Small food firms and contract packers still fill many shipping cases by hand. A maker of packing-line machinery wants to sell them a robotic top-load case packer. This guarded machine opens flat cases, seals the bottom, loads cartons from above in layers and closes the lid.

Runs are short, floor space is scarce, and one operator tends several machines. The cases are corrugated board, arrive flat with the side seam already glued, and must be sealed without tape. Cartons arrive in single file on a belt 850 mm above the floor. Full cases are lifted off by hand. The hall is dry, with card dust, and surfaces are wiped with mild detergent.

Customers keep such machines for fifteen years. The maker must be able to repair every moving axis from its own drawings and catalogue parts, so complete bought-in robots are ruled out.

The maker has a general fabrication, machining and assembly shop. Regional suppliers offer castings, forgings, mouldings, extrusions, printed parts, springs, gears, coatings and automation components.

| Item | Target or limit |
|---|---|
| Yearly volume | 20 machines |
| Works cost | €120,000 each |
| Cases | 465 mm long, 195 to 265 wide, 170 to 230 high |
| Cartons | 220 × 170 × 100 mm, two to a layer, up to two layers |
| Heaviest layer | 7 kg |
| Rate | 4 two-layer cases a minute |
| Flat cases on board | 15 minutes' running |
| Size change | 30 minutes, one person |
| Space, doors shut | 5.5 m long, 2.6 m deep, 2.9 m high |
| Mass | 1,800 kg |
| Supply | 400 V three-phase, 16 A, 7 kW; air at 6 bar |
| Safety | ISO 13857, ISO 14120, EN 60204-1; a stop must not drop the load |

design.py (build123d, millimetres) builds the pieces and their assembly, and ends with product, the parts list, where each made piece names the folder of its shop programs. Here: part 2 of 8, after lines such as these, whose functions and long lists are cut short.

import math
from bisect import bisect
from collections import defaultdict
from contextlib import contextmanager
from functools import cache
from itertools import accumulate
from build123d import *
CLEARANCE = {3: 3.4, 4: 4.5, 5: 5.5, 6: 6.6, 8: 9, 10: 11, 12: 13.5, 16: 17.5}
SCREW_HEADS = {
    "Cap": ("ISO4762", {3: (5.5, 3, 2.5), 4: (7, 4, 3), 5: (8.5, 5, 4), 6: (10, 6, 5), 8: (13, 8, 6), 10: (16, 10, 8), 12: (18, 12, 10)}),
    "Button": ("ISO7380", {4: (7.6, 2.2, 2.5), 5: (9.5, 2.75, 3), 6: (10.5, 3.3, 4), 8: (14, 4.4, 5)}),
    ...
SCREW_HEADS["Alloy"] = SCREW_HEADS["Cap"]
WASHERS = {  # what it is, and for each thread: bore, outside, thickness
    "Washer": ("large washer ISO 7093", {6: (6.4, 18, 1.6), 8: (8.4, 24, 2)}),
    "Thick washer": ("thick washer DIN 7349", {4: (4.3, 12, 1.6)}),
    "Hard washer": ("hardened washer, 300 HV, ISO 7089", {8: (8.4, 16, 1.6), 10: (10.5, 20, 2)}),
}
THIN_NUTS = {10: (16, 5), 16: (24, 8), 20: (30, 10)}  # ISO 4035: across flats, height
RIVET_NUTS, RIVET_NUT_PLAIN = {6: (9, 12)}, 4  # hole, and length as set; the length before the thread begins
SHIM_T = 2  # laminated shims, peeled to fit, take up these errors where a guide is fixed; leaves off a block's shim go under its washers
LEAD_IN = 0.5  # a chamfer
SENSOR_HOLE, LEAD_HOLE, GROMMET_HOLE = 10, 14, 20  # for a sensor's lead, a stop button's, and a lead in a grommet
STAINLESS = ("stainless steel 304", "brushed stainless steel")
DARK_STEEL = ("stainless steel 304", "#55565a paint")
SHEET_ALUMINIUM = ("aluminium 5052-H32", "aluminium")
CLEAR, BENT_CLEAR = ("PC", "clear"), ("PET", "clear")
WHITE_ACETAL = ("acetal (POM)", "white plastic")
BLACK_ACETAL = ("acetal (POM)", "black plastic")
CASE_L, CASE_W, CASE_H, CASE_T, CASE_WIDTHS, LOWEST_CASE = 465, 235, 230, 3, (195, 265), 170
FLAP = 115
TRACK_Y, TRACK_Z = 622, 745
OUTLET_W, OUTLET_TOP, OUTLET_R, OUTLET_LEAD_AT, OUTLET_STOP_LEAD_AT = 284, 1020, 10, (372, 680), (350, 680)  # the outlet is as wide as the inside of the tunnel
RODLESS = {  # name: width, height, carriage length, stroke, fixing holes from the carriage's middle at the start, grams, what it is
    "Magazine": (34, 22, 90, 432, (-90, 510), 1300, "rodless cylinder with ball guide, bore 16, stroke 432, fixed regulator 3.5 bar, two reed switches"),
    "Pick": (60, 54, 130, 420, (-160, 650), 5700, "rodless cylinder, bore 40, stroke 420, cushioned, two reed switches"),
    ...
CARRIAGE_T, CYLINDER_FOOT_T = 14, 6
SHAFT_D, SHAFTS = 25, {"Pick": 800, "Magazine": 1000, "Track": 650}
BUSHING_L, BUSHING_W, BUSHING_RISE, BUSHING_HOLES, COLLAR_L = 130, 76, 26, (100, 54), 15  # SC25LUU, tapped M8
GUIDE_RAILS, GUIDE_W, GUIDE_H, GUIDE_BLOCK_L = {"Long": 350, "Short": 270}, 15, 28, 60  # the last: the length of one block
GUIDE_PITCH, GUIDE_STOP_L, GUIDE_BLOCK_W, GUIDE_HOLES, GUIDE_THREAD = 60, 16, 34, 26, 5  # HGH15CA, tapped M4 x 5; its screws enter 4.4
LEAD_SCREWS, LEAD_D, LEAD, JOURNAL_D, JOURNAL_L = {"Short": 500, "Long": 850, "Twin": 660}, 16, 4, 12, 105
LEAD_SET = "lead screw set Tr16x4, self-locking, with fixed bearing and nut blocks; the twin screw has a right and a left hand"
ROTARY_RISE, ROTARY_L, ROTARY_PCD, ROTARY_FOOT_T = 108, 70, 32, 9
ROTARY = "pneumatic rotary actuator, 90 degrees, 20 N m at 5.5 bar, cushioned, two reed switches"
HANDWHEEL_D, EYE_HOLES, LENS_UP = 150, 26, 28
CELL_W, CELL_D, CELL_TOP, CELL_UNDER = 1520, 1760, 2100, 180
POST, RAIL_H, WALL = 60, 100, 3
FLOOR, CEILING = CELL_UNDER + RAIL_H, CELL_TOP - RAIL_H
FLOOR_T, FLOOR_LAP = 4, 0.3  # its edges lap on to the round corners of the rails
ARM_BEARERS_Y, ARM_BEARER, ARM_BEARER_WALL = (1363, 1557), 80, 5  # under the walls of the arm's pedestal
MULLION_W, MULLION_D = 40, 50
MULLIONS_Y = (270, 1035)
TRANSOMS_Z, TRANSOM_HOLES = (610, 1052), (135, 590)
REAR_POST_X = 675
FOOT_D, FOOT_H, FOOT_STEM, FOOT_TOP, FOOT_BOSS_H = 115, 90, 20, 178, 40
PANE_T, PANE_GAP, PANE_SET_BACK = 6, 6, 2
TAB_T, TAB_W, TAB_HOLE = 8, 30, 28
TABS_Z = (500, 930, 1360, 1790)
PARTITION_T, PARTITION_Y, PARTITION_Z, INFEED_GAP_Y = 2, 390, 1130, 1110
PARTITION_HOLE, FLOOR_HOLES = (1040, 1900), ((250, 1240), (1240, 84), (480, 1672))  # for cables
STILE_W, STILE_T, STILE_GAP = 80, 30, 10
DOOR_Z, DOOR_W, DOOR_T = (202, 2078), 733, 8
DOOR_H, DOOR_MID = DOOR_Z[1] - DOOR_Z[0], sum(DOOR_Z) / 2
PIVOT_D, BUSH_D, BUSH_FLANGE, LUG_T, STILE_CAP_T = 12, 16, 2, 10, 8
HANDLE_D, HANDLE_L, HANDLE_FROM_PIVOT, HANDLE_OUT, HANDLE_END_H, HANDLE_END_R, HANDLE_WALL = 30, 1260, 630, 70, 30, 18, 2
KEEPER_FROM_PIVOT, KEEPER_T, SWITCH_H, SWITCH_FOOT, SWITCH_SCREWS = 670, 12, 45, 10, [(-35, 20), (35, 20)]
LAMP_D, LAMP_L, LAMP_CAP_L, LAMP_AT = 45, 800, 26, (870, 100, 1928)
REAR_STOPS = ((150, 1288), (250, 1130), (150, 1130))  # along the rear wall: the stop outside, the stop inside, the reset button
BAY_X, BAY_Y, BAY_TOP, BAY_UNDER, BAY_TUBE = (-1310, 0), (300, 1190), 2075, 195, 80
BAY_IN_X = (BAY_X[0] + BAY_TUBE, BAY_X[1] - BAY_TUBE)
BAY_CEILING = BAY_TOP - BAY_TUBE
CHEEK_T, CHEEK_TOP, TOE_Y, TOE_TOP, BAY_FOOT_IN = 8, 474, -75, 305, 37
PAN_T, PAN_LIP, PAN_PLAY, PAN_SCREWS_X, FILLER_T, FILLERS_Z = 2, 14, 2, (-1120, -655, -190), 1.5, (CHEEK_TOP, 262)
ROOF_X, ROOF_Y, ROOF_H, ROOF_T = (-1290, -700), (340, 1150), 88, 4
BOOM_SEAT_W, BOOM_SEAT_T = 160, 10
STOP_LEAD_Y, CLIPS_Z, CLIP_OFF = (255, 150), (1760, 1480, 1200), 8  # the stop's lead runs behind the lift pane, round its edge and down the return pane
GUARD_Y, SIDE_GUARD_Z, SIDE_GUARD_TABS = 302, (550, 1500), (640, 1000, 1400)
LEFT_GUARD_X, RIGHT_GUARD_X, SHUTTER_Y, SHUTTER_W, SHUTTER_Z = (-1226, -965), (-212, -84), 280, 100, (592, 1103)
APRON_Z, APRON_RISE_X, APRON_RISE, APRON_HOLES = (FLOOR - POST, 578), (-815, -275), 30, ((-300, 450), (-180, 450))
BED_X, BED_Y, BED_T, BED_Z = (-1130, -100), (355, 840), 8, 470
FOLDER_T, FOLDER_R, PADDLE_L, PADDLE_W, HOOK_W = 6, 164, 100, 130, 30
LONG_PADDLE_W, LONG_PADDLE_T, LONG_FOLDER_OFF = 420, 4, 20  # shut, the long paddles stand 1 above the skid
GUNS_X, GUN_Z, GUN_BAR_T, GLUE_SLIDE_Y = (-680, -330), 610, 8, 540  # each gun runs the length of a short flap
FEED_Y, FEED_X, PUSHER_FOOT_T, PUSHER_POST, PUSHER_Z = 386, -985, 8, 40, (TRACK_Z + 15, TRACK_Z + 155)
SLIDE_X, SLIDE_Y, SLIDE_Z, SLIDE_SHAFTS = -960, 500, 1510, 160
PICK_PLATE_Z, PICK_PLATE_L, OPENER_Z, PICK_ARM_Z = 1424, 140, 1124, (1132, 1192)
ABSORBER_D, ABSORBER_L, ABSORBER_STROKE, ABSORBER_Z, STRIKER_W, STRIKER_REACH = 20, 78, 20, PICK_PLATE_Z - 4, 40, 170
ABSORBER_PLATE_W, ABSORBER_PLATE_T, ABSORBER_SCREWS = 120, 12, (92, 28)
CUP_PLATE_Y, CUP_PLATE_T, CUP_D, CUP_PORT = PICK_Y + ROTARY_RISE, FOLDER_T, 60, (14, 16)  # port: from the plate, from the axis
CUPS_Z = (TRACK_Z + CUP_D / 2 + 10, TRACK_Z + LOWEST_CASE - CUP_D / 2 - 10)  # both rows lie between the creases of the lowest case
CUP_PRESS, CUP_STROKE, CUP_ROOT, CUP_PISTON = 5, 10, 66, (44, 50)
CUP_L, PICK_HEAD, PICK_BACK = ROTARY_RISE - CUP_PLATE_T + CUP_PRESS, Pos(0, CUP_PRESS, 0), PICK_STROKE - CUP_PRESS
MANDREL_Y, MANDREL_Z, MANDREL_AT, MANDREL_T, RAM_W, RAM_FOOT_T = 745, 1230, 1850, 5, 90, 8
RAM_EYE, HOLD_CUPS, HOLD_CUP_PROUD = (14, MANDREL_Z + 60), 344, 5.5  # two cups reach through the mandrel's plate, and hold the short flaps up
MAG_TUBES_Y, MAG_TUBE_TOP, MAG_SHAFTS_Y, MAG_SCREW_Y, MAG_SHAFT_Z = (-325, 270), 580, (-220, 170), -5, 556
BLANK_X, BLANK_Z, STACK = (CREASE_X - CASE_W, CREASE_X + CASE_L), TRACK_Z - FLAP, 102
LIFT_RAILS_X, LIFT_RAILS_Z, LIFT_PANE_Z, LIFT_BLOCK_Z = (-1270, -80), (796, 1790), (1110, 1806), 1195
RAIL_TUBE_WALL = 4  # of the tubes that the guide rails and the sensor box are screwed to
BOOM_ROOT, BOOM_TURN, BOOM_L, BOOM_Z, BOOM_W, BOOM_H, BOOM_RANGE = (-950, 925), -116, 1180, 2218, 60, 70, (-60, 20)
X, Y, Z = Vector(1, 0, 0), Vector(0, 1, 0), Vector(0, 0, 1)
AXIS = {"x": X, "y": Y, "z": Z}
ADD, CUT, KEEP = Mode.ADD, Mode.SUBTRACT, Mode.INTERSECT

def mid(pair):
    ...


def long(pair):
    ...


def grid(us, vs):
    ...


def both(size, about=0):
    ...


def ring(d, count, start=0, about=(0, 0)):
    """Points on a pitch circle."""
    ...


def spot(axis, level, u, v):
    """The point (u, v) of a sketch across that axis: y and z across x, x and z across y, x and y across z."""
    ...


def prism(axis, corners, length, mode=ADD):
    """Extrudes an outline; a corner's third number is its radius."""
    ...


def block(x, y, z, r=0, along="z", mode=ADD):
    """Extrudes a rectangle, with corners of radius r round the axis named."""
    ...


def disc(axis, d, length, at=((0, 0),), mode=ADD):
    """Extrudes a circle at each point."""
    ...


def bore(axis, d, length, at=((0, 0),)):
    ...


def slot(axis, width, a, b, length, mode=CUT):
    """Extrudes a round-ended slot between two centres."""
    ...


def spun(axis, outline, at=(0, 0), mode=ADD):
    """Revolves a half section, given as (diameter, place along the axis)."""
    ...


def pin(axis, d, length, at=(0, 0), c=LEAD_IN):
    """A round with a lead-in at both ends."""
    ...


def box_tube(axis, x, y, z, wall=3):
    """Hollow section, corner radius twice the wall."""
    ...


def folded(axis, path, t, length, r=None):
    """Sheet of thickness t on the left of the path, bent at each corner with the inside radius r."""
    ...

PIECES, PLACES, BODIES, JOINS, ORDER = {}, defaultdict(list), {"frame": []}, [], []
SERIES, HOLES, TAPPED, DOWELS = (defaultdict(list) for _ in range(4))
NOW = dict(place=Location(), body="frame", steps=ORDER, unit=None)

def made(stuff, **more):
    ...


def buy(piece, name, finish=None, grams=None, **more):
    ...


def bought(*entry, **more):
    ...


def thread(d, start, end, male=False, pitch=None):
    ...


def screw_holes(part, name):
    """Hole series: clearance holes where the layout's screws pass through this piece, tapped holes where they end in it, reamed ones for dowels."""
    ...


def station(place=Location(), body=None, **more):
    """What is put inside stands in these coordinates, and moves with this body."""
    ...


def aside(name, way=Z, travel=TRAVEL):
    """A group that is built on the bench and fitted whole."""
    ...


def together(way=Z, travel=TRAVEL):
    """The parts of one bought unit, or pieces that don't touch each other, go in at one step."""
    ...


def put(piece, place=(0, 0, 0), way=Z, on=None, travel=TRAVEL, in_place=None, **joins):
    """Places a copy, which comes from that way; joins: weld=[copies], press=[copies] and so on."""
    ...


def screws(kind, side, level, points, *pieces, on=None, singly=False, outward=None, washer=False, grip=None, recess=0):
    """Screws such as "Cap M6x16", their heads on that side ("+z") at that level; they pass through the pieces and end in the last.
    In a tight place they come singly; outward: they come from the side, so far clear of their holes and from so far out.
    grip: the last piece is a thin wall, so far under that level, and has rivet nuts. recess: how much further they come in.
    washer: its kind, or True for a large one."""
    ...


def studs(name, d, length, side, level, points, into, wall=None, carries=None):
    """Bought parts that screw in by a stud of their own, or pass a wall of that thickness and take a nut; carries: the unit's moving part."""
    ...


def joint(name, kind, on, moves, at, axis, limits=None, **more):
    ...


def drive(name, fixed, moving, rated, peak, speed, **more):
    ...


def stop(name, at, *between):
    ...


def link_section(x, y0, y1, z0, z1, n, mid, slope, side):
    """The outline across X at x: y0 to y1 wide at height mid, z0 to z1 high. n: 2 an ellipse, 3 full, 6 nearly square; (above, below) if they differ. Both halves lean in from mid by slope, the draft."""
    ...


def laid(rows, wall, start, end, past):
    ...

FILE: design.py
def lofted(rows, wall=0.0, start=None, end=None, side=0, past=1.0, draft=1.5, at=Plane.XY):
    """A smooth solid along X through rows (x, y0, y1, z0, z1, n, mid); n and mid may be left off; mid = z0 (a flat bottom) is for solid bodies with square or dome ends only.
    start, end: (depth, "dome", "y", "z" or "flat") closes that end inside the first or last x, round or with an edge radius, and the next row lies further in than depth; None cuts it square and leaves it open.
    With wall: the room inside, which runs past an open end. side: 1 or -1 gives only what lies above or below mid; a room then reaches 1 past it, so that a half shell is the one less the other. at: where X, Y and Z lie."""
    rows = [(*r[:6], r[6] - side * bool(wall)) for r in laid(rows, wall, start, end, past)]
    near = [(rows[max(k - 1, 0)], rows[min(k + 1, len(rows) - 1)]) for k in range(len(rows))]
    steep = [min(math.hypot(1, max(abs(b[1] - a[1]), abs(b[2] - a[2])) / (b[0] - a[0])), 4) for a, b in near]
    return Solid.make_loft([at * link_section(*r, math.tan(math.radians(draft)) * s, side) for r, s in zip(rows, steep)])


def make_washer(d, kind="Washer"):
    hole, outside, t = WASHERS[kind][1][d]
    with BuildPart() as p:
        disc("z", outside, (0, t))
        bore("z", hole, (0, t))
    return p.part


def make_dowel(d, length):
    with BuildPart() as p:
        pin("z", d, (0, length), c=0.1 * d)
    return p.part


def make_lock_nut(d):
    flats, high = THIN_NUTS[d]
    with BuildPart() as p:
        prism("z", ring(flats / math.cos(math.pi / 6), 6), (0, high))
        bore("z", d, (0, high))
    return p.part


def make_rivet_nut(d):
    hole, length = RIVET_NUTS[d]
    with BuildPart() as p:  # its flush head and the bulge behind the wall are left off
        spun("z", [(d + 0.2, 0), (hole, 0), (hole, LEAD_IN - length), (hole - 2 * LEAD_IN, -length), (d, -length), (d, -RIVET_NUT_PLAIN), (d + 0.2, 0.5 - RIVET_NUT_PLAIN)])
    return p.part


def grommet(hole, passage):
    """Is squeezed into a hole from above; its collar lies on z = 0."""
    with BuildPart() as p:
        spun("z", [(passage, 3), (hole + 6, 3), (hole + 6, 0), (hole + 1.2, 0), (hole + 1.2, -6), (passage, -6)])
    return p.part


@bought("cable gland M20 x 1.5 with cord grip, 7 to 13", "nickel", 30, threads=[thread(20, (0, 0, 0), (0, 0, 9), True, 1.5)])
def make_mains_gland():
    """Its shoulder lies on z = 0, and its thread points up. A second one takes the dump valve's lead."""
    with BuildPart() as p:
        prism("z", ring(27, 6), (-5, 0))
        prism("z", ring(27, 6), (-20, -8))
        spun("z", [(0, -26), (18, -26), (23, -20), (20, -8), (20, 9), (0, 9)])
        bore("z", 13, (-26, 9))
    return p.part


@bought("stainless weld stud M6 for earthing, with ring terminal, toothed washer and nut", "stainless steel", material="stainless steel 304")
def make_earth_stud():
    with BuildPart() as p:
        disc("z", 14, (0, 4))
        prism("z", ring(11.5, 6), (4, 9))
        pin("z", 6, (0, 12))
    return p.part


@bought("rubber grommet 40, open", "black rubber", material="rubber")
def make_hose_grommet():
    return grommet(40, 33)


@bought("rubber grommet 20, open", "black rubber", material="rubber")
def make_lead_grommet():
    return grommet(GROMMET_HOLE, LEAD_HOLE)


@bought("self-adhesive clip for a cable of 10", "black plastic", 3)
def make_cable_clip():
    """Sticks on x = 0; the cable runs along z."""
    with BuildPart() as p:
        block((-2, 0), 26, 26, r=3, along="x")
        block((-2 * CLIP_OFF + 1, 0), 14, 12, r=3)
        bore("z", 10, 12, [(-CLIP_OFF, 0)])
        block((-2 * CLIP_OFF, -CLIP_OFF), 7, 12, mode=CUT)
    return p.part


def make_screw(kind):
    head, size = kind.split()
    d, length = map(int, size[1:].split("x"))
    across_head, high, key = SCREW_HEADS[head][1][d]
    tip = min(0.12 * d, 0.6)
    shank = [(0, -length), (d - 2 * tip, -length), (d, tip - length), (d, 0)]
    with BuildPart() as p:
        if head == "Sunk":
            spun("z", shank[:-1] + [(d, -high), (across_head, 0), (0, 0)])
            high = 0
        elif head in ("Cap", "Alloy"):
            spun("z", shank + [(across_head, 0), (across_head, 0.9 * high), (across_head - 0.2 * high, high), (0, high)])
        elif head == "Button":
            spun("z", shank + [(across_head, 0), (across_head, 0.15 * high), (0.9 * across_head, 0.45 * high), (1.25 * key, high), (0, high)])
        else:
            spun("z", shank + [(0, 0)])
        if head == "Hex":
            prism("z", ring(across_head / math.cos(math.pi / 6), 6), (0, high))
        else:
            prism("z", ring(key / math.cos(math.pi / 6), 6), (high - 0.55 * (high or d), high), CUT)
    return p.part


# ======================================================================================================================
# Bought slides, cylinders and screws
# ======================================================================================================================
for unit, (*_, grams, sold_as) in RODLESS.items():
    buy(f"{unit} cylinder", sold_as, "aluminium", grams)
    buy(f"{unit} carriage", sold_as, "dark grey aluminium", grams // 8)
for unit, length in SHAFTS.items():
    buy(f"{unit} shaft", f"hardened guide shaft 25 h6 x {length}, ends tapped M10", "chrome", material="steel")
for unit, travel in GUIDE_RAILS.items():
    buy(f"{unit} guide rail", "profile rail guide, size 15, with end stops", "steel", material="steel")
for unit in LEAD_SCREWS:
    buy(f"{unit} lead screw", LEAD_SET, "stainless steel", material="steel")


def make_cylinder(unit):
    """A rodless cylinder along x, standing on z = 0."""
    w, h, carriage, stroke, (a, b), *_ = RODLESS[unit]
    with BuildPart() as p:
        block((a + 14, b - 14), w, (0, h), r=5, along="x")
        block((a - 12, b + 12), w, (0, CYLINDER_FOOT_T), r=4)
        for end in ((-carriage / 2 - 24, -carriage / 2), (stroke + carriage / 2, stroke + carriage / 2 + 24)):
            block(end, w, (0, h + 10))
        if unit == "Mandrel":
            block((a + 14, -carriage / 2), (-w / 2 - 190, -w / 2), (4, 64), r=6, along="y")
        screw_holes(p, f"{unit} cylinder")
    return p.part


def make_carriage(unit):
    w, h, carriage, *_ = RODLESS[unit]
    with BuildPart() as p:
        block(carriage, w + 10, (h - 12, h + CARRIAGE_T), r=2, along="x")
        block(carriage, w + 0.1, (0, h + 0.05), mode=CUT)
        screw_holes(p, f"{unit} carriage")
    return p.part


def make_shaft(unit):
    with BuildPart() as p:
        pin("x", SHAFT_D, (0, SHAFTS[unit]), c=1)
        screw_holes(p, f"{unit} shaft")
    return p.part


@bought("linear ball bushing SC25LUU in its pillow block", "aluminium", 1150)
def make_bushing_block():
    """Its fixing face lies on z = 0."""
    with BuildPart() as p:
        half, top = BUSHING_W / 2, -2 * BUSHING_RISE
        prism("x", [(-half, 0), (half, 0), (half, top + 12), (half - 16, top), (16 - half, top), (-half, top + 12)], BUSHING_L)
        bore("x", SHAFT_D + 0.04, BUSHING_L, [(0, -BUSHING_RISE)])
        screw_holes(p, "Bushing block")
    return p.part


@bought("slit clamp collar 25, with its screw", "blackened steel", 130)
def make_stop_collar():
    with BuildPart() as p:
        pin("x", 45, (0, COLLAR_L))
        bore("x", SHAFT_D, (0, COLLAR_L))
        block((0, COLLAR_L), 1.5, (-30, 0), mode=CUT)
    return p.part


@bought("laminated shim washer 10.5 x 25 x 2", "stainless steel", material="stainless steel")
def make_shaft_shim():
    with BuildPart() as p:
        disc("x", SHAFT_D, (0, SHIM_T))
        bore("x", 10.5, (0, SHIM_T))
    return p.part


@bought("laminated shim 2 for a guide block of size 15", "stainless steel", material="stainless steel")
def make_guide_shim():
    with BuildPart() as p:
        block(GUIDE_HOLES + 14, GUIDE_BLOCK_W + 2, (0, SHIM_T), r=2)
        screw_holes(p, "Guide shim")
    return p.part


COUPLING_H, COUPLING_T = 18, 6


@bought("floating coupling for a rodless cylinder of bore 40: stiff along the stroke, 2.5 of play across it", "blackened steel", 520)
def make_floating_coupling():
    """Hangs from z = 0; its tongue and yoke are drawn as one."""
    with BuildPart() as p:
        block(60, 80, (-COUPLING_T, 0), r=4)
        block(50, 40, (-COUPLING_H, 0), r=3)
        screw_holes(p, "Floating coupling")
    return p.part


def rail_holes(unit):
    spans = (GUIDE_RAILS[unit] + GUIDE_BLOCK_L + GUIDE_STOP_L) // GUIDE_PITCH
    return [(GUIDE_RAILS[unit] / 2 + (k - spans / 2) * GUIDE_PITCH, 0) for k in range(spans + 1)]


def make_guide_rail(unit):
    """Along x; its block starts at x = 0."""
    start, end = -GUIDE_BLOCK_L / 2, GUIDE_RAILS[unit] + GUIDE_BLOCK_L / 2
    with BuildPart() as p:
        block((start - GUIDE_STOP_L, end + GUIDE_STOP_L), GUIDE_W, (0, GUIDE_W))
        for x in ((start - GUIDE_STOP_L, start), (end, end + GUIDE_STOP_L)):
            block(x, GUIDE_W, (0, GUIDE_W + 6))
        for y in both(GUIDE_W):
            block((start, end), both(4, y), (7, 10), mode=CUT)
        bore("z", 7.5, (9, GUIDE_H), rail_holes(unit))
        bore("z", CLEARANCE[4], (0, 9), rail_holes(unit))
    return p.part


GUIDE_TAPS = grid(both(GUIDE_HOLES), both(GUIDE_HOLES))


@bought("profile rail guide, size 15, with end stops", "steel", 200, threads=[thread(4, (*at, GUIDE_H), (*at, GUIDE_H - GUIDE_THREAD)) for at in GUIDE_TAPS])
def make_guide_block():
    with BuildPart() as p:
        block(GUIDE_BLOCK_L, GUIDE_BLOCK_W, (4.5, GUIDE_H), r=1, along="x")
        block(GUIDE_BLOCK_L, GUIDE_W + 0.06, (0, GUIDE_W + 0.1), mode=CUT)
        for y in both(GUIDE_W):
            block(GUIDE_BLOCK_L, both(3.6, y), (7.05, 9.95))
        bore("z", 4, (GUIDE_H - GUIDE_THREAD, GUIDE_H), GUIDE_TAPS)
    return p.part


def make_lead_screw(unit):
    """Along x; its bearing stands on x = 0, and its journal passes back through the wall."""
    with BuildPart() as p:
        end = LEAD_SCREWS[unit]
        spun("x", [(0, -JOURNAL_L), (JOURNAL_D - 1, -JOURNAL_L), (JOURNAL_D, 0.5 - JOURNAL_L), (JOURNAL_D, 4), (LEAD_D, 4), (LEAD_D, 8), (JOURNAL_D, 8), (JOURNAL_D, 22.1), (LEAD_D, 22.1), (LEAD_D, end - 2), (LEAD_D - 4, end), (0, end)])
    return p.part


@bought(LEAD_SET, "stainless steel", material="steel")
def make_adjuster_spindle():
    with BuildPart() as p:
        pin("x", JOURNAL_D, (-JOURNAL_L, 85))
        disc("x", LEAD_D, (4, 8))
    return p.part


@bought(LEAD_SET, "blackened steel", 210)
def make_spindle_bearing():
    with BuildPart() as p:
        block((0, 8), 62, 34, r=12, along="x")
        disc("x", 32, (0, 22))
        bore("x", JOURNAL_D + 0.04, (0, 22))
        bore("x", LEAD_D + 0.2, (3.95, 8.05))
        screw_holes(p, "Spindle bearing")
    return p.part


@bought(LEAD_SET, "bronze", 420)
def make_nut_block():
    """Its fixing face lies on z = 0."""
    with BuildPart() as p:
        block(50, 60, (-BUSHING_RISE - 18, 0), r=3, along="x")
        bore("x", LEAD_D + 0.1, 50, [(0, -BUSHING_RISE)])
        screw_holes(p, "Nut block")
    return p.part


@bought("digital position indicator, bore 12", "#f0601e plastic", 60)
def make_position_indicator():
    with BuildPart() as p:
        prism("x", [(-26, -22, 8), (26, -22, 8), (26, 48, 5), (-26, 48, 5)], (-36, 0))
        block((-26, -10), 34, (46, 48), mode=CUT)
        bore("x", JOURNAL_D + 0.3, (-36, 0))
        bore("x", 8, (-36, -26), [(0, 26)])
        block((-1.5, 0), 60, 10, mode=CUT)  # clears the tips of the bearing's screws
        screw_holes(p, "Position indicator")
    return p.part


@bought("two-spoke handwheel 150, bore 12", "black plastic", 380)
def make_handwheel():
    with BuildPart() as p:
        with Locations(Plane.YZ.offset(-34)):
            Torus(HANDWHEEL_D / 2 - 9, 9)
        disc("x", 28, (-38, 0))
        slot("x", 16, *ring(HANDWHEEL_D - 24, 2, 90), (-37, -31), ADD)
        bore("x", JOURNAL_D, (-38, 0))
        screw_holes(p, "Handwheel")
    return p.part


@bought("lobed hand knob 50, bore 12", "black plastic", 60)
def make_hand_knob():
    with BuildPart() as p:
        pin("x", 50, (-38, -22), c=3)
        bore("x", 14, (-38, -22), ring(60, 6))
        disc("x", 28, (-24, 0))
        bore("x", JOURNAL_D, (-32, 0))
        screw_holes(p, "Hand knob")
    return p.part


@bought(ROTARY, "aluminium", 1500)
def make_rotary_actuator():
    """Its table faces +x at the origin."""
    with BuildPart() as p:
        block((-ROTARY_L, -6.5), 70, (-ROTARY_RISE, 32), r=4, along="x")
        block((-ROTARY_L, -6.5), 110, (-ROTARY_RISE, ROTARY_FOOT_T - ROTARY_RISE))
        bore("x", 46.06, (-30, 0))
        screw_holes(p, "Rotary actuator")
    return p.part


@bought(ROTARY, "steel", 250)
def make_rotary_table():
    with BuildPart() as p:
        pin("x", 46, (-29.95, 0))
        screw_holes(p, "Rotary table")
    return p.part


def belt_loop(axis, d, t, centres, width):
    """Round two wheels of that diameter."""
    with BuildPart() as p:
        slot(axis, d + 2 * t, *centres, width, ADD)
        slot(axis, d, *centres, width)
    return p.part


@bought("photocell 24 V PNP with M8 plug", "#2a4f9a plastic", 30)
def make_photocell():
    """Its lens lies on the fixing face, above the screws, and looks along +y."""
    with BuildPart() as p:
        block(44, (-16, 0), (-12, 40), r=3, along="y")
        disc("x", 8, (-30, 0), [(-8, LENS_UP)])
        bore("y", 12, (-1, 0), [(0, LENS_UP)])
        bore("y", 8, (-16, -12), grid(both(EYE_HOLES), [0]))
        screw_holes(p, "Photocell")
    return p.part


@bought("prism reflector 44 x 40", "#d9dde2 plastic", 15)
def make_reflector():
    with BuildPart() as p:
        block(44, (-8, 0), (0, 40), r=3, along="y")
        block(38, (-1, 0), (LENS_UP - 3, 37), mode=CUT)
        screw_holes(p, "Reflector")
    return p.part


@bought("hot melt gun 230 V 200 W with thermostat, 24 V valve and twin nozzle", "aluminium", 900)
def make_glue_gun():
    """Its nozzle points to -z, and shoots two jets 60 degrees apart across the track; it is fixed by its face on y = 0."""
    with BuildPart() as p:
        block(44, (-40, 0), (22, 100), r=3, along="y")
        spun("z", [(0, 0), (4, 0), (14, 10), (14, 22), (0, 22)], (0, -20))
        screw_holes(p, "Glue gun")
    return p.part


def fit_rodless(unit, moves, *under, way=Z, at=0, on_tubes=True, used=None, **more):
    """A rodless cylinder on its feet, and the slide that it drives; at: how far along its stroke the carriage stands; used: how far on from there an outside stop ends it."""
    w, _, _, stroke, ends, *_ = RODLESS[unit]
    with together(way):
        barrel, carriage = put(f"{unit} cylinder"), put(f"{unit} carriage", (at, 0, 0), on=moves)
    for x, support in zip(ends, under):
        screws("Cap M6x16" if on_tubes else "Button M6x12", "+z", CYLINDER_FOOT_T, grid([x], both(w - 18)), barrel, support, singly=True, grip=on_tubes and CYLINDER_FOOT_T, recess=150 * (unit == "Feed"))
    joint(moves, "slide", "frame", moves, (at, 0, 0), X, (-at, used or stroke - at), **more)
    for limit in (-at, stroke - at)[:1 if used else 2]:
        stop(moves, limit, carriage, barrel)
    return barrel, carriage


def fit_rotary(moves, on, support, arm, arm_place, limits, paddle=None, on_tube=False, **more):
    """A rotary actuator with the arm that it swings; paddle: the place of a long one on that arm."""
    with aside(moves):
        with together():
            housing, table = put("Rotary actuator", on=on), put("Rotary table", on=moves)
        with aside(moves + " arm", X) if paddle else station():
            lever = put(arm, arm_place, X, moves)
            if paddle:
                put("Long paddle", arm_place * paddle, -Y, moves, weld=lever)
        screws("Cap M5x14", "+x", FOLDER_T, ring(ROTARY_PCD, 4, 45), lever, table, on=moves)
    screws("Cap M6x20" if on_tube else "Cap M6x16", "+z", ROTARY_FOOT_T - ROTARY_RISE, grid([-38], both(90)), housing, support, on=on, grip=on_tube and ROTARY_FOOT_T)
    joint(moves, "hinge", on, moves, (0, 0, 0), X, limits, **more)
    drive(moves, housing, table, 15, 20, 300)
    return lever


def fit_spindle(name, spindle, wall, *nuts, way=X):
    """A spindle in its bearing on the wall at x = 0; nuts: where each stands, and the body that it moves."""
    with together(way, JOURNAL_L + 10):
        bearing, shaft = put("Spindle bearing"), put(spindle, on=name)
        blocks = [put("Nut block", (x, 0, BUSHING_RISE), on=body) for x, body in nuts]
    screws("Cap M5x14", "+x", 8, grid(both(46), [0]), bearing, wall)
    joint(name, "hinge", "frame", name, (0, 0, 0), X, **({"holds_by": [shaft, blocks[0]]} if nuts else {}))
    return shaft, *blocks


def fit_hand_input(name, wheel, wall, wall_t, turn=0):
    with station(Pos(-wall_t, 0, 0) * Rot(turn, 0, 0)):
        screws("Alloy M4x30", "-x", -26, [(0, 26)], put("Position indicator", way=-X), wall)
    grip = put(wheel, (30 - JOURNAL_L, 0, 0), -X, name, 40)
    screws("Set M5x8", "+z", JOURNAL_D / 2 + 8, [(20 - JOURNAL_L, 0)], grip, on=name)


def fit_shaft(unit, ends, wall, *slides, way=Z):
    """A guide shaft along x from 0, between two walls whose holes are wide, so that it is lined up before it is screwed tight.
    slides: the body that each bushing moves, its place, and the ends of its travel that have a collar."""
    length, bushings = SHAFTS[unit], []
    with aside(f"{unit} shaft {len(PLACES[unit + ' shaft']) + 1}", way):
        shaft = put(f"{unit} shaft")
        for moves, at, limits in slides[::-1]:
            collar = lambda limit, x: put("Stop collar", (x, 0, 0), -X, travel=x + COLLAR_L + 5, clamp=shaft)
            far = [(limit, collar(limit, at + limit + BUSHING_L / 2)) for limit in limits if limit > 0]
            bushings.insert(0, put("Bushing block", (at, 0, BUSHING_RISE), -X, moves, at + BUSHING_L))
            near = [(limit, collar(limit, at + limit - BUSHING_L / 2 - COLLAR_L)) for limit in limits if limit < 0]
            for limit, copy in near + far:
                stop(moves, limit, bushings[0], copy)
    screws("Hex M10x30", "-x", -wall, [(0, 0)], ends[0], shaft, washer="Hard washer")
    put("Shaft shim", (length, 0, 0), travel=40)
    screws("Hex M10x30", "+x", length + SHIM_T + wall, [(0, 0)], ends[1], shaft, washer="Hard washer", recess=200 * (unit == "Track"))
    return bushings


def fit_photocell(place, holder, way=-Y, travel=15):
    """On the face y = 0 of that place."""
    with station(place):
        eye = put("Photocell", way=way, travel=travel)
        screws("Cap M4x16", "-y", -12, grid(both(EYE_HOLES), [0]), eye, holder)
    return eye


def fit_guide(unit, moves, places, support):
    with together():
        rail, blocks = put(f"{unit} guide rail"), [put("Guide block", (x, 0, 0), on=moves) for x in places]
    uncovered = [hole for hole in rail_holes(unit) if all(abs(hole[0] - x) > GUIDE_BLOCK_L / 2 + 4 for x in places)]
    screws("Cap M4x16", "+z", 9, uncovered, support, singly=True)  # the screws under the blocks are left out
    return rail, blocks


# ======================================================================================================================
# Cell: frame, guards and doors
# ======================================================================================================================
def mitred_rail(length, name):
    """Along x from 0, its outer face on y = 0."""
    with BuildPart() as p:
        box_tube("x", (0, length), (0, POST), (0, RAIL_H))
        prism("z", [(0, 0), (length, 0), (length - POST, POST), (POST, POST)], (0, RAIL_H), KEEP)
        screw_holes(p, name)
    return p.part


@made(STAINLESS)
def make_front_rail():
    """The rear ones are the same."""
    return mitred_rail(CELL_W, "Front rail")


@made(STAINLESS)
def make_right_rail():
    """The left ones are the same."""
    return mitred_rail(CELL_D, "Right rail")


@made(STAINLESS)
def make_cell_post():
    with BuildPart() as p:
        box_tube("z", (0, POST), (0, POST), (0, CEILING - FLOOR))
    return p.part


@made(STAINLESS)
def make_mullion():
    with BuildPart() as p:
        box_tube("z", (-MULLION_D, 0), (0, MULLION_W), (0, CEILING - FLOOR))
    return p.part


@made(STAINLESS)
def make_transom():
    with BuildPart() as p:
        box_tube("y", (-MULLION_W, 0), (0, long(MULLIONS_Y) - MULLION_W), (0, MULLION_W))
        screw_holes(p, "Transom")
    return p.part


@made(STAINLESS)
def make_floor_bearer():
    with BuildPart() as p:
        box_tube("x", (0, CELL_W - 2 * POST), POST, (-POST, 0))
    return p.part


@made(STAINLESS)
def make_arm_bearer():
    with BuildPart() as p:
        box_tube("x", (0, CELL_W - 2 * POST), ARM_BEARER, (-ARM_BEARER, 0), ARM_BEARER_WALL)
    return p.part


@made(STAINLESS)
def make_floor_plate():
    with BuildPart() as p:
        block((-FLOOR_LAP, CELL_W - 2 * POST + FLOOR_LAP), (-FLOOR_LAP, CELL_D - 2 * POST + FLOOR_LAP), (-FLOOR_T, 0), r=4)
        bore("z", 40, (-FLOOR_T, 0), [(x - POST, y - POST) for x, y in FLOOR_HOLES])
        screw_holes(p, "Floor plate")
    return p.part


@made(STAINLESS)
def make_foot_boss():
    top, low = 46, 34
    with BuildPart() as p:
        spun("z", [(FOOT_STEM, 0), (top, 0), (top, -10), (low, -FOOT_BOSS_H), (FOOT_STEM, -FOOT_BOSS_H)])
    TAPPED["Foot boss"] = [thread(FOOT_STEM, (0, 0, -FOOT_BOSS_H), (0, 0, 0))]
    return p.part


MACHINE_MOUNT = "levelling machine mount 115, stem M20"


@bought(MACHINE_MOUNT, "#303236 plastic", 1500, material="steel")
def make_foot_pad():
    with BuildPart() as p:
        spun("z", [(0, 0), (FOOT_D - 6, 0), (FOOT_D, 3), (FOOT_D, FOOT_H - 8), (FOOT_D - 14, FOOT_H), (0, FOOT_H)])
    return p.part


@bought(MACHINE_MOUNT, "stainless steel", 330, threads=[thread(FOOT_STEM, (0, 0, FOOT_H + 20), (0, 0, FOOT_TOP), True)])
def make_foot_stem():
    with BuildPart() as p:
        spun("z", [(0, FOOT_H), (70, FOOT_H), (34, FOOT_H + 6), (FOOT_STEM, FOOT_H + 8), (FOOT_STEM, FOOT_TOP), (0, FOOT_TOP)])
        prism("z", ring(30, 6), (FOOT_H + 4, FOOT_H + 18))
    return p.part


@made(STAINLESS)
def make_pane_tab():
    with BuildPart() as p:
        end = TAB_HOLE + TAB_W / 2
        prism("x", [(0, -TAB_W / 2), (end, -TAB_W / 2, 14), (end, TAB_W / 2, 14), (0, TAB_W / 2)], TAB_T)
        screw_holes(p, "Pane tab")
    return p.part


SIDE_BAYS = {  # pane: between which uprights, between which rails, and the heights of its screws
    "Narrow pane": ((POST, MULLIONS_Y[0]), (FLOOR, CEILING), TABS_Z),
    "Upper pane": ((MULLIONS_Y[0] + MULLION_W, MULLIONS_Y[1]), (TRANSOMS_Z[1] + MULLION_W, CEILING), TABS_Z[2:]),
    "Outlet pane": ((MULLIONS_Y[0] + MULLION_W, MULLIONS_Y[1]), (TRANSOMS_Z[0] + MULLION_W, TRANSOMS_Z[1]), (712, 998)),
    "Lower pane": ((MULLIONS_Y[0] + MULLION_W, MULLIONS_Y[1]), (FLOOR, TRANSOMS_Z[0]), (340, 558)),
    "Wide pane": ((MULLIONS_Y[1] + MULLION_W, CELL_D - POST), (FLOOR, CEILING), TABS_Z),
    "Rear pane": ((POST, REAR_POST_X), (FLOOR, CEILING), TABS_Z),
}


def fixed_pane(name, t=PANE_T, outlet=False):
    sides, ends, _ = SIDE_BAYS[name]
    with BuildPart() as p:
        block((-PANE_T, t - PANE_T), (PANE_GAP, long(sides) - PANE_GAP), (PANE_GAP, long(ends) - PANE_GAP))
        if name == "Rear pane":
            bore("x", LEAD_HOLE, (-PANE_T, 0), [(REAR_STOPS[0][0] - sides[0], REAR_STOPS[0][1] - ends[0])])
        if outlet:
            block(3 * PANE_T, both(OUTLET_W, TRACK_Y - sides[0]), (-20, OUTLET_TOP - ends[0]), r=OUTLET_R, along="x", mode=CUT)
            bore("x", SENSOR_HOLE, (-PANE_T, 0), [(OUTLET_LEAD_AT[0] - sides[0], OUTLET_LEAD_AT[1] - ends[0])])
            bore("x", LEAD_HOLE, (-PANE_T, 0), [(OUTLET_STOP_LEAD_AT[0] - sides[0], OUTLET_STOP_LEAD_AT[1] - ends[0])])
        screw_holes(p, name)
    return p.part


@made(CLEAR)
def make_narrow_pane():
    return fixed_pane("Narrow pane")


@made(CLEAR)
def make_upper_pane():
    return fixed_pane("Upper pane")


@made(CLEAR)
def make_outlet_pane():
    return fixed_pane("Outlet pane", outlet=True)


@made(CLEAR)
def make_lower_pane():
    return fixed_pane("Lower pane")


@made(CLEAR)
def make_wide_pane():
    return fixed_pane("Wide pane")


@made(STAINLESS)
def make_rear_pane():
    return fixed_pane("Rear pane", PARTITION_T)


@made(STAINLESS)
def make_partition():
    """Between bay and cell; cases and product pass under its front part."""
    back, top, gap, sill = CELL_D - POST - PARTITION_Y, CEILING - FLOOR, INFEED_GAP_Y - PARTITION_Y, PARTITION_Z - FLOOR
    with BuildPart() as p:
        prism("x", [(0, sill, 10), (gap, sill, 10), (gap, 0), (back, 0), (back, top), (0, top)], (0, PARTITION_T))
        bore("x", 70, (0, PARTITION_T), [(PARTITION_HOLE[0] - PARTITION_Y, PARTITION_HOLE[1] - FLOOR)])
    return p.part


@made(STAINLESS)
def make_door_lug():
    back = STILE_T / 2 + STILE_GAP
    with BuildPart() as p:
        prism("z", [(-20, back), (-20, -16, 10), (8, -48, 8), (34, -48, 8), (34, back)], LUG_T)
        bore("z", PIVOT_D, LUG_T)
        screw_holes(p, "Door lug")
    return p.part


@made(STAINLESS)
def make_door_pivot():
    seat, journal, tip = PIVOT_D + 0.04, PIVOT_D - 0.05, LUG_T + 14
    with BuildPart() as p:
        spun("z", [(0, -4), (17, -4), (18, -3.5), (18, 0), (seat, 0), (seat, LUG_T - 1), (journal, LUG_T - 0.5), (journal, tip - 1), (journal - 2, tip), (0, tip)])
    return p.part


@made(WHITE_ACETAL)
def make_door_bush():
    seat = BUSH_D + 0.08
    with BuildPart() as p:
        spun("z", [(PIVOT_D + 1, -BUSH_FLANGE), (22, -BUSH_FLANGE), (22, 0), (seat, 0), (seat, 9.5), (seat - 1, 10), (PIVOT_D, 10), (PIVOT_D, LEAD_IN - BUSH_FLANGE)])
    return p.part


@made(STAINLESS)
def make_door_stile():
    with BuildPart() as p:
        box_tube("z", (STILE_T / 2 - STILE_W, STILE_T / 2), STILE_T, DOOR_H - 2 * STILE_CAP_T)
        screw_holes(p, "Door stile")
    return p.part


@made(STAINLESS)
def make_stile_cap():
    with BuildPart() as p:
        block((STILE_T / 2 - STILE_W, STILE_T / 2), STILE_T, STILE_CAP_T, r=2 * WALL)
        bore("z", BUSH_D, STILE_CAP_T)
    return p.part


@made(CLEAR)
def make_door_pane():
    with BuildPart() as p:
        block((-DOOR_W, -25), (0, DOOR_T), DOOR_H)
        screw_holes(p, "Door pane")
    return p.part


@made(STAINLESS)
def make_handle_tube():
    with BuildPart() as p:
        disc("z", HANDLE_D, HANDLE_L - HANDLE_END_H)
        bore("z", HANDLE_D - 2 * HANDLE_WALL, HANDLE_L)
    return p.part


@made(BLACK_ACETAL)
def make_handle_end():
    half = HANDLE_D / 2 + 4
    with BuildPart() as p:
        prism("z", [(-half, HANDLE_OUT), (-half, -half, HANDLE_END_R), (half, -half, HANDLE_END_R), (half, HANDLE_OUT)], HANDLE_END_H)
        bore("z", HANDLE_D + 0.2, (0, HANDLE_END_H))
        screw_holes(p, "Handle end")
    return p.part

@bought("coded actuator for a guard switch, with an eye for a lock-out padlock", "light grey plastic", 70)
def make_door_keeper():
    with BuildPart() as p:
        block(76, (0, KEEPER_T), 36, r=4, along="y")
        bore("z", 8, 36, [(0, KEEPER_T / 2)])  # a padlock in it keeps the door from shutting
        screw_holes(p, "Door keeper")
    return p.part


@bought("coded guard switch 24 V, two channels, with monitored locking magnet", "light grey plastic", 220)
def make_door_switch():
    with BuildPart() as p:
        block(100, (0, 36), (0, SWITCH_H), r=4)
        bore("z", 11, (SWITCH_FOOT, SWITCH_H), SWITCH_SCREWS)
        screw_holes(p, "Door switch")
    return p.part


@bought("LED tube machine lamp 24 V 15 W, 800 long", "white plastic", 900)
def make_tube_lamp():
    with BuildPart() as p:
        pin("x", LAMP_D, LAMP_L, c=1)
        pin("x", LAMP_D + 5, (-LAMP_L / 2, LAMP_CAP_L - LAMP_L / 2), c=1)
        for x in both(LAMP_L - 200):
            block(both(30, x), 24, (0, LAMP_D / 2 + 6))
        screw_holes(p, "Tube lamp")
    return p.part


@made(STAINLESS)
def make_lamp_hanger():
    with BuildPart() as p:
        folded("x", [(POST - LAMP_AT[1], 90), (POST - LAMP_AT[1], 0), (16, 0)], 3, 30)
        screw_holes(p, "Lamp hanger")
    return p.part


# ======================================================================================================================
# Erecting bay
# ======================================================================================================================
@made(STAINLESS)
def make_bay_post():
    with BuildPart() as p:
        box_tube("z", BAY_TUBE, BAY_TUBE, (0, BAY_CEILING - BAY_UNDER))
        screw_holes(p, "Bay post")
    return p.part


@made(STAINLESS)
def make_bay_side_beam():
    with BuildPart() as p:
        box_tube("y", BAY_TUBE, (0, long(BAY_Y)), (0, BAY_TUBE))
    return p.part


@made(STAINLESS)
def make_beam_spigot():
    with BuildPart() as p:
        prism("y", [(-33, 0), (-33, -75, 10), (33, -75, 10), (33, 0)], (0, 8))
        screw_holes(p, "Beam spigot")
    return p.part


@bought("ribbed tube plug 80 x 80", "black plastic", 45)
def make_tube_plug():
    with BuildPart() as p:
        block(BAY_TUBE, (-4, 0), BAY_TUBE, r=2 * WALL, along="y")
        block(BAY_TUBE - 2 * WALL, (0, 18), BAY_TUBE - 2 * WALL, r=WALL, along="y")
        block(BAY_TUBE - 10, (0, 18), BAY_TUBE - 10, r=2, along="y", mode=CUT)
    return p.part


@made(STAINLESS)
def make_bay_cross_beam():
    with BuildPart() as p:
        box_tube("x", (0, long(BAY_IN_X)), BAY_TUBE, (0, BAY_TUBE))
        screw_holes(p, "Bay cross beam")
    return p.part


@made(STAINLESS)
def make_bay_cheek():
    with BuildPart() as p:
        rise = CHEEK_TOP - BAY_UNDER
        prism("x", [(TOE_Y, 0, 8), (BAY_Y[1], 0), (BAY_Y[1], rise), (230, rise, 20), (TOE_Y, TOE_TOP - BAY_UNDER, 20)], CHEEK_T)
    return p.part


@made(STAINLESS)
def make_side_filler():
    """Lies between the posts on each side of the bay, and shuts the slot between each lift rail's tube and the lift pane."""
    with BuildPart() as p:
        block(BAY_TUBE, long(BAY_Y) - 2 * BAY_TUBE, (-FILLER_T, 0))
    return p.part


@made(SHEET_ALUMINIUM)
def make_bay_pan():
    """It is light, for one person to unscrew and draw out with a dropped blank."""
    left, right = both(long(BAY_IN_X) - 2 * (CHEEK_T + PAN_PLAY), mid(BAY_IN_X))
    with BuildPart() as p:
        folded("y", [(right, -PAN_LIP), (right, 0), (left, 0), (left, -PAN_LIP)], PAN_T, (GUARD_Y + PAN_PLAY, BAY_Y[1] - PAN_PLAY))
        screw_holes(p, "Bay pan")
    return p.part


@made(STAINLESS)
def make_foot_lug():
    with BuildPart() as p:
        prism("z", [(CHEEK_T - BAY_FOOT_IN, -32), (30, -32, 10), (30, 32, 10), (CHEEK_T - BAY_FOOT_IN, 32)], (0, 10))
    return p.part


@made(STAINLESS)
def make_bay_bearer():
    with BuildPart() as p:
        box_tube("x", (0, long(BAY_IN_X) - 2 * CHEEK_T), POST, (-POST, 0))
        screw_holes(p, "Bay bearer")
    return p.part


@made(STAINLESS)
def make_bay_apron():
    """Rises between the blank rails."""
    left, right, (a, b), top = BAY_IN_X[0] + CHEEK_T, BAY_IN_X[1] - CHEEK_T, APRON_RISE_X, APRON_Z[1]
    with BuildPart() as p:
        folded("x", [(0, top + APRON_RISE), (0, APRON_Z[0]), (40, APRON_Z[0])], 3, (left, right))
        prism("y", [(left, 0), (right, 0), (right, top), (b, top), (b, top + APRON_RISE), (a, top + APRON_RISE), (a, top), (left, top)], 100, KEEP)
        bore("y", GROMMET_HOLE, (0, 3), APRON_HOLES)
        screw_holes(p, "Bay apron")
    return p.part


@made(CLEAR)
def make_left_guard():
    with BuildPart() as p:
        block(LEFT_GUARD_X, (-PANE_T, 0), SIDE_GUARD_Z)
        screw_holes(p, "Left guard")
    return p.part


@made(CLEAR)
def make_right_guard():
    with BuildPart() as p:
        block(RIGHT_GUARD_X, (0, PANE_T), (MAG_TUBE_TOP, SIDE_GUARD_Z[1]))
        screw_holes(p, "Right guard")
    return p.part


@made(CLEAR)
def make_shutter():
    with BuildPart() as p:
        block((-SHUTTER_W, 0), (0, PANE_T), SHUTTER_Z)
        screw_holes(p, "Shutter")
    return p.part


@made(STAINLESS)
def make_slide_beam():
    with BuildPart() as p:
        box_tube("x", (0, long(BAY_IN_X)), POST, (0, POST))
        screw_holes(p, "Slide beam")
    return p.part


@made(DARK_STEEL)
def make_roof_bridge():
    with BuildPart() as p:
        folded("x", [(long(ROOF_Y), 0), (long(ROOF_Y), ROOF_H), (0, ROOF_H), (0, 0)], ROOF_T, (0, long(ROOF_X)))
        bore("z", 40, (0, ROOF_H), [(BOOM_ROOT[0] - ROOF_X[0], BOOM_ROOT[1] - ROOF_Y[0])])
        screw_holes(p, "Roof bridge")
    return p.part


@made(DARK_STEEL)
def make_boom_seat():
    """Under the roof, from leg to leg; it takes the boom's screws."""
    with BuildPart() as p:
        block(BOOM_SEAT_W, (ROOF_Y[0] + 2 * ROOF_T - BOOM_ROOT[1], ROOF_Y[1] - 2 * ROOF_T - BOOM_ROOT[1]), (-BOOM_SEAT_T, 0), r=6)
        bore("z", 40, (-BOOM_SEAT_T, 0))
        screw_holes(p, "Boom seat")
    return p.part


@made(DARK_STEEL)
def make_roof_end():
    with BuildPart() as p:
        prism("x", [(0, 0), (long(ROOF_Y), 0), (long(ROOF_Y), ROOF_H, 2 * ROOF_T), (0, ROOF_H, 2 * ROOF_T)], ROOF_T)
    return p.part


GUN_BAR_Z = BED_Z - BED_T - RODLESS["Glue"][1] - CARRIAGE_T
GUN_POST_Y = TRACK_Y - 20


@made(STAINLESS)
def make_erector_bed():
    with BuildPart() as p:
        block(BED_X, BED_Y, (-BED_T, 0), r=10)
        block((-1090, -800), (500, 740), (-BED_T, 0), r=20, mode=CUT)
        for x in GUNS_X:
            block((x - 30, x + RODLESS["Glue"][3] + 30), (GUN_POST_Y - GUN_BAR_T - 6, TRACK_Y + 30), (-BED_T, 0), r=4, mode=CUT)
        screw_holes(p, "Erector bed")
    return p.part


@made(STAINLESS)
def make_gun_bar():
    """A post for each gun is folded up from its rear edge."""
    half, back, t = long(GUNS_X) / 2 + 25, GUN_POST_Y - GLUE_SLIDE_Y, GUN_BAR_T
    root = back - 4 * t
    with BuildPart() as p:
        prism("z", [(-45, -25, 10), (45, -25, 10), (half, back - 45, 10), (half, root), (-half, root), (-half, back - 45, 10)], (-t, 0))
        for x in both(long(GUNS_X)):
            folded("x", [(root, -t), (back, -t), (back, GUN_Z - 25 - GUN_BAR_Z)], t, both(40, x), 2 * t)
        screw_holes(p, "Gun bar")
    return p.part


@made(STAINLESS)
def make_flap_folder():
    """As it stands when the flap is shut. Its arm is a hook: the hanging flap lies in the throat, and only the paddle's edge meets it."""
    back, neck, top = -PADDLE_L, HOOK_W - PADDLE_L, FOLDER_R + 8
    with BuildPart() as p:
        folded("y", [(PADDLE_W, FOLDER_R), (0, FOLDER_R), (0, -30)], FOLDER_T, (back, 30), 2 * FOLDER_T)
        block((4 * FOLDER_T, PADDLE_W), (0, 30), (0, top), mode=CUT)
        with BuildPart(mode=CUT):
            block((0, 4 * FOLDER_T), (back, 30), (-30, top))
            prism("x", [(24, -24, 20), (24, 24, 20), (neck, 40, 20), (neck, top), (back, top), (back, 14, 20), (-24, -24, 20)], (0, 4 * FOLDER_T), CUT)
        screw_holes(p, "Flap folder")
    return p.part


@made(STAINLESS)
def make_long_paddle():
    """Lifts a long flap, and bears the mandrel's pressure on the glued corners."""
    with BuildPart() as p:
        block(LONG_PADDLE_W, (-PADDLE_L, 0), (0, LONG_PADDLE_T), r=10)
    return p.part


FEED_TOP = BED_Z + RODLESS["Feed"][1] + CARRIAGE_T


@made(STAINLESS)
def make_pusher_foot():
    with BuildPart() as p:
        block(100, 60, (0, PUSHER_FOOT_T), r=6)
        screw_holes(p, "Pusher foot")
    return p.part


@made(STAINLESS)
def make_pusher_post():
    with BuildPart() as p:
        box_tube("z", PUSHER_POST, PUSHER_POST, (0, PUSHER_Z[1] - FEED_TOP - PUSHER_FOOT_T))
    return p.part


@made(STAINLESS)
def make_case_pusher():
    """Reaches over the folders."""
    with BuildPart() as p:
        block((0, 6), (-PUSHER_POST / 2, TRACK_Y + 70 - FEED_Y), (0, long(PUSHER_Z)), r=12, along="x")
    return p.part


@made(STAINLESS)
def make_shaft_lug():
    with BuildPart() as p:
        low = PICK_PLATE_Z + BUSHING_RISE - SLIDE_Z - 24
        prism("y", [(-24, 0), (-24, low, 20), (24, low, 20), (24, 0)], 10)
        screw_holes(p, "Shaft lug")
    return p.part


@made(STAINLESS)
def make_pick_plate():
    """Its tongue strikes the shock absorber."""
    a, b, tongue = (SLIDE_SHAFTS + BUSHING_W) / 2, PICK_PLATE_L / 2, STRIKER_W / 2
    half = [(a, -b, 10), (a, b, 10), (tongue + 20, b, 10), (tongue, STRIKER_REACH, 6)]
    with BuildPart() as p:
        prism("z", half + [(-x, y, r) for x, y, r in half[::-1]], (-8, 0))
        screw_holes(p, "Pick plate")
    return p.part


@made(STAINLESS)
def make_absorber_plate():
    """Hangs on the front of the rear slide beam, astride the cylinder; the origin lies on the absorber's axis."""
    (wide, high, *_), half, beam = RODLESS["Pick"], ABSORBER_PLATE_W / 2, SLIDE_Z - ABSORBER_Z
    with BuildPart() as p:
        prism("y", [(-24, -24, 10), (24, -24, 10), (half, 20, 20), (half, beam + POST, 6), (-half, beam + POST, 6), (-half, 20, 20)], (-ABSORBER_PLATE_T, 0))
        block(wide + 6, (-ABSORBER_PLATE_T, 0), (beam - high - 4, beam + 2 * POST), r=6, along="y", mode=CUT)
        bore("y", ABSORBER_D + 0.5, (-ABSORBER_PLATE_T, 0))
        screw_holes(p, "Absorber plate")
    return p.part


ABSORBER = "adjustable hydraulic shock absorber M20 x 1.5, stroke 20, 25 J a stroke and 45 kJ an hour, with return spring and positive stop"


@bought(ABSORBER, "blackened steel", 130, threads=[thread(ABSORBER_D, (0, 5, 0), (0, ABSORBER_L, 0), True, 1.5)])
def make_shock_absorber():
    """Its nose lies on y = 0."""
    with BuildPart() as p:
        spun("y", [(0, 0), (17, 0), (17, 4), (ABSORBER_D, 5), (ABSORBER_D, ABSORBER_L), (15, ABSORBER_L), (15, ABSORBER_L + 12), (0, ABSORBER_L + 12)])
        bore("y", 6.06, (0, 20))
        bore("y", 12, (20, 30 + ABSORBER_STROKE))
    return p.part


@bought(ABSORBER, "chrome", 20)
def make_absorber_rod():
    with BuildPart() as p:
        pin("y", 6, (-ABSORBER_STROKE, 30))
        disc("y", 11.9, (20, 30))
    return p.part


@made(STAINLESS)
def make_pick_mast():
    with BuildPart() as p:
        box_tube("z", 60, (0, 40), (0, PICK_PLATE_Z - 8 - PICK_ARM_Z[1]))
    return p.part


@made(STAINLESS)
def make_pick_arm():
    with BuildPart() as p:
        box_tube("x", (0, BLANK_X[1] - 20 - SLIDE_X + 40), (0, 40), (0, long(PICK_ARM_Z)))
        screw_holes(p, "Pick arm")
    return p.part


@made(STAINLESS)
def make_cup_plate():
    with BuildPart() as p:
        top = PICK_ARM_Z[0] + 40 - CUPS_Z[0]
        prism("y", [(-170, -30, 15), (170, -30, 15), (170, 150, 15), (135, top, 10), (-135, top, 10), (-170, 150, 15)], (-CUP_PLATE_T, 0))
        block(130, 20, (20, 230), r=20, along="y", mode=CUT)
        screw_holes(p, "Cup plate")
    return p.part


@made(STAINLESS)
def make_opening_arm():
    """Turns about the crease of the blank, from above it."""
    drop = CUPS_Z[0] - 30 - OPENER_Z
    with BuildPart() as p:
        folded("x", [(ROTARY_RISE, drop), (ROTARY_RISE, 0), (-30, 0)], FOLDER_T, (-180, 30), 2 * FOLDER_T)
        prism("z", [(24, -24, 20), (24, 24, 20), (-80, 85, 10), (-80, 120), (-180, 120), (-180, 80, 10), (-20, -24, 20)], (drop, 0), KEEP)
        screw_holes(p, "Opening arm")
    return p.part


BLANK_CUP = "bellows suction cup 60 on a spring stem, stroke 10, M10, with two side ports for a tube of 8"


@bought(BLANK_CUP, "nickel", 100, material="brass", threads=[thread(10, (0, 0, 0), (0, 0, -12), True)])
def make_cup_stem():
    """The last one on a tube has its second port plugged. The spring inside is not drawn"""
    (port, out), end, (low, top) = CUP_PORT, CUP_ROOT - CUP_STROKE, CUP_PISTON
    with BuildPart() as p:
        inside = [(8.06, end), (8.06, top), (12, top), (12, low - CUP_STROKE), (5, low - CUP_STROKE), (5, port - 5), (0, port - 5)]
        spun("z", [(0, -12), (10, -12), (10, 0), (20, 0), (20, 24), (16, 24), (16, end), *inside])
        disc("y", 13, 2 * out, [(0, port)])
        bore("y", 6, 2 * out, [(0, port)])
    return p.part


@bought(BLANK_CUP, "#2f6fc0 rubber", 50, material="brass")
def make_blank_cup():
    """The rubber bellows at its free length, on its hollow plunger."""
    root, (low, top) = CUP_ROOT, CUP_PISTON
    with BuildPart() as p:
        plunger = [(5, root + 6), (5, low), (11.9, low), (11.9, top), (8, top), (8, root)]
        spun("z", [*plunger, (26, root), (52, root + 14), (34, CUP_L - 16), (CUP_D, CUP_L), (CUP_D - 4, CUP_L), (28, CUP_L - 16)])
    return p.part


def fit_cups(side, level, points, plate):
    """The board pushes each cup into its stem, against the spring; gives the names of these slides."""
    stems = studs("Cup stem", 10, 12, side, level, points, plate, CUP_PLATE_T, "Blank cup")
    cups = [stem.replace("Cup stem", "Blank cup") for stem in stems]
    for stem, cup, at in zip(stems, cups, points):
        joint(cup.lower(), "slide", NOW["body"], cup.lower(), spot(side[1], level, *at), AXIS[side[1]] * -int(side[0] + "1"), (0, CUP_STROKE), holds_by="load")
        for limit in (0, CUP_STROKE):
            stop(cup.lower(), limit, cup, stem)
    return [cup.lower() for cup in cups]


@made(STAINLESS)
def make_mandrel_column():
    with BuildPart() as p:
        box_tube("z", 120, (0, POST), (0, BAY_CEILING - MANDREL_Z))
        screw_holes(p, "Mandrel column")
    return p.part


@made(STAINLESS)
def make_mandrel_ram():
    with BuildPart() as p:
        half, foot = RAM_W / 2, MANDREL_Z + MANDREL_T + RAM_FOOT_T
        folded("z", [(half, -60), (half, 0), (-half, 0), (-half, -60)], 4, (0, MANDREL_AT + 70 - foot))
        bore("y", 16, (-4, 0), [(RAM_EYE[0], RAM_EYE[1] + LENS_UP - foot)])
        screw_holes(p, "Mandrel ram")
    return p.part


@made(STAINLESS)
def make_ram_foot():
    with BuildPart() as p:
        block(RAM_W + 54, (-30, 52), (0, RAM_FOOT_T), r=8)
        screw_holes(p, "Ram foot")
    return p.part


@made(STAINLESS)
def make_cup_arm():
    with BuildPart() as p:
        tip = HOLD_CUPS / 2 + 18
        prism("z", [(RAM_W / 2, -11), (tip, -18, 12), (tip, 18, 12), (RAM_W / 2, 11)], (0, CUP_PLATE_T))
        screw_holes(p, "Cup arm")
    return p.part


@made(STAINLESS)
def make_mandrel_plate():
    with BuildPart() as p:
        block(CASE_L - 25, CASE_W - 25, (0, MANDREL_T))
        chamfer(p.edges().filter_by(Axis.Z), 48)
        bore("z", CUP_D + 6, (0, MANDREL_T), grid(both(HOLD_CUPS), [0]))
        screw_holes(p, "Mandrel plate")
    return p.part


@made(STAINLESS)
def make_blank_upright():
    with BuildPart() as p:
        block(36, (-8, 0), (LIFT_PANE_Z[0] - SLIDE_Z, 50), r=6, along="y")
        screw_holes(p, "Blank upright")
    return p.part


@made(STAINLESS)
def make_top_stop():
    """Its toe keeps the top edges of the blanks down."""
    with BuildPart() as p:
        toe = BLANK_Z + CASE_H + 2 * FLAP + 3 - SLIDE_Z
        folded("x", [(-70, toe), (0, toe), (0, 270)], 4, 30)
        slot("y", CLEARANCE[6], (0, -20), (0, 220), (-6, 2))
    return p.part


@made(STAINLESS)
def make_lift_rail_tube():
    with BuildPart() as p:
        box_tube("z", POST, (-POST, 0), (0, long(LIFT_RAILS_Z)), RAIL_TUBE_WALL)
        screw_holes(p, "Lift rail tube")
    return p.part


@made(CLEAR)
def make_lift_pane():
    with BuildPart() as p:
        block((-30, long(LIFT_RAILS_X) + 30), (-PANE_T, 0), (0, long(LIFT_PANE_Z)))
        screw_holes(p, "Lift pane")
    return p.part


LIFT_Y = BAY_Y[0] - POST - GUIDE_H
LIFT_GAP_X = both(long(LIFT_RAILS_X) - POST, mid(LIFT_RAILS_X))  # between the rails' tubes
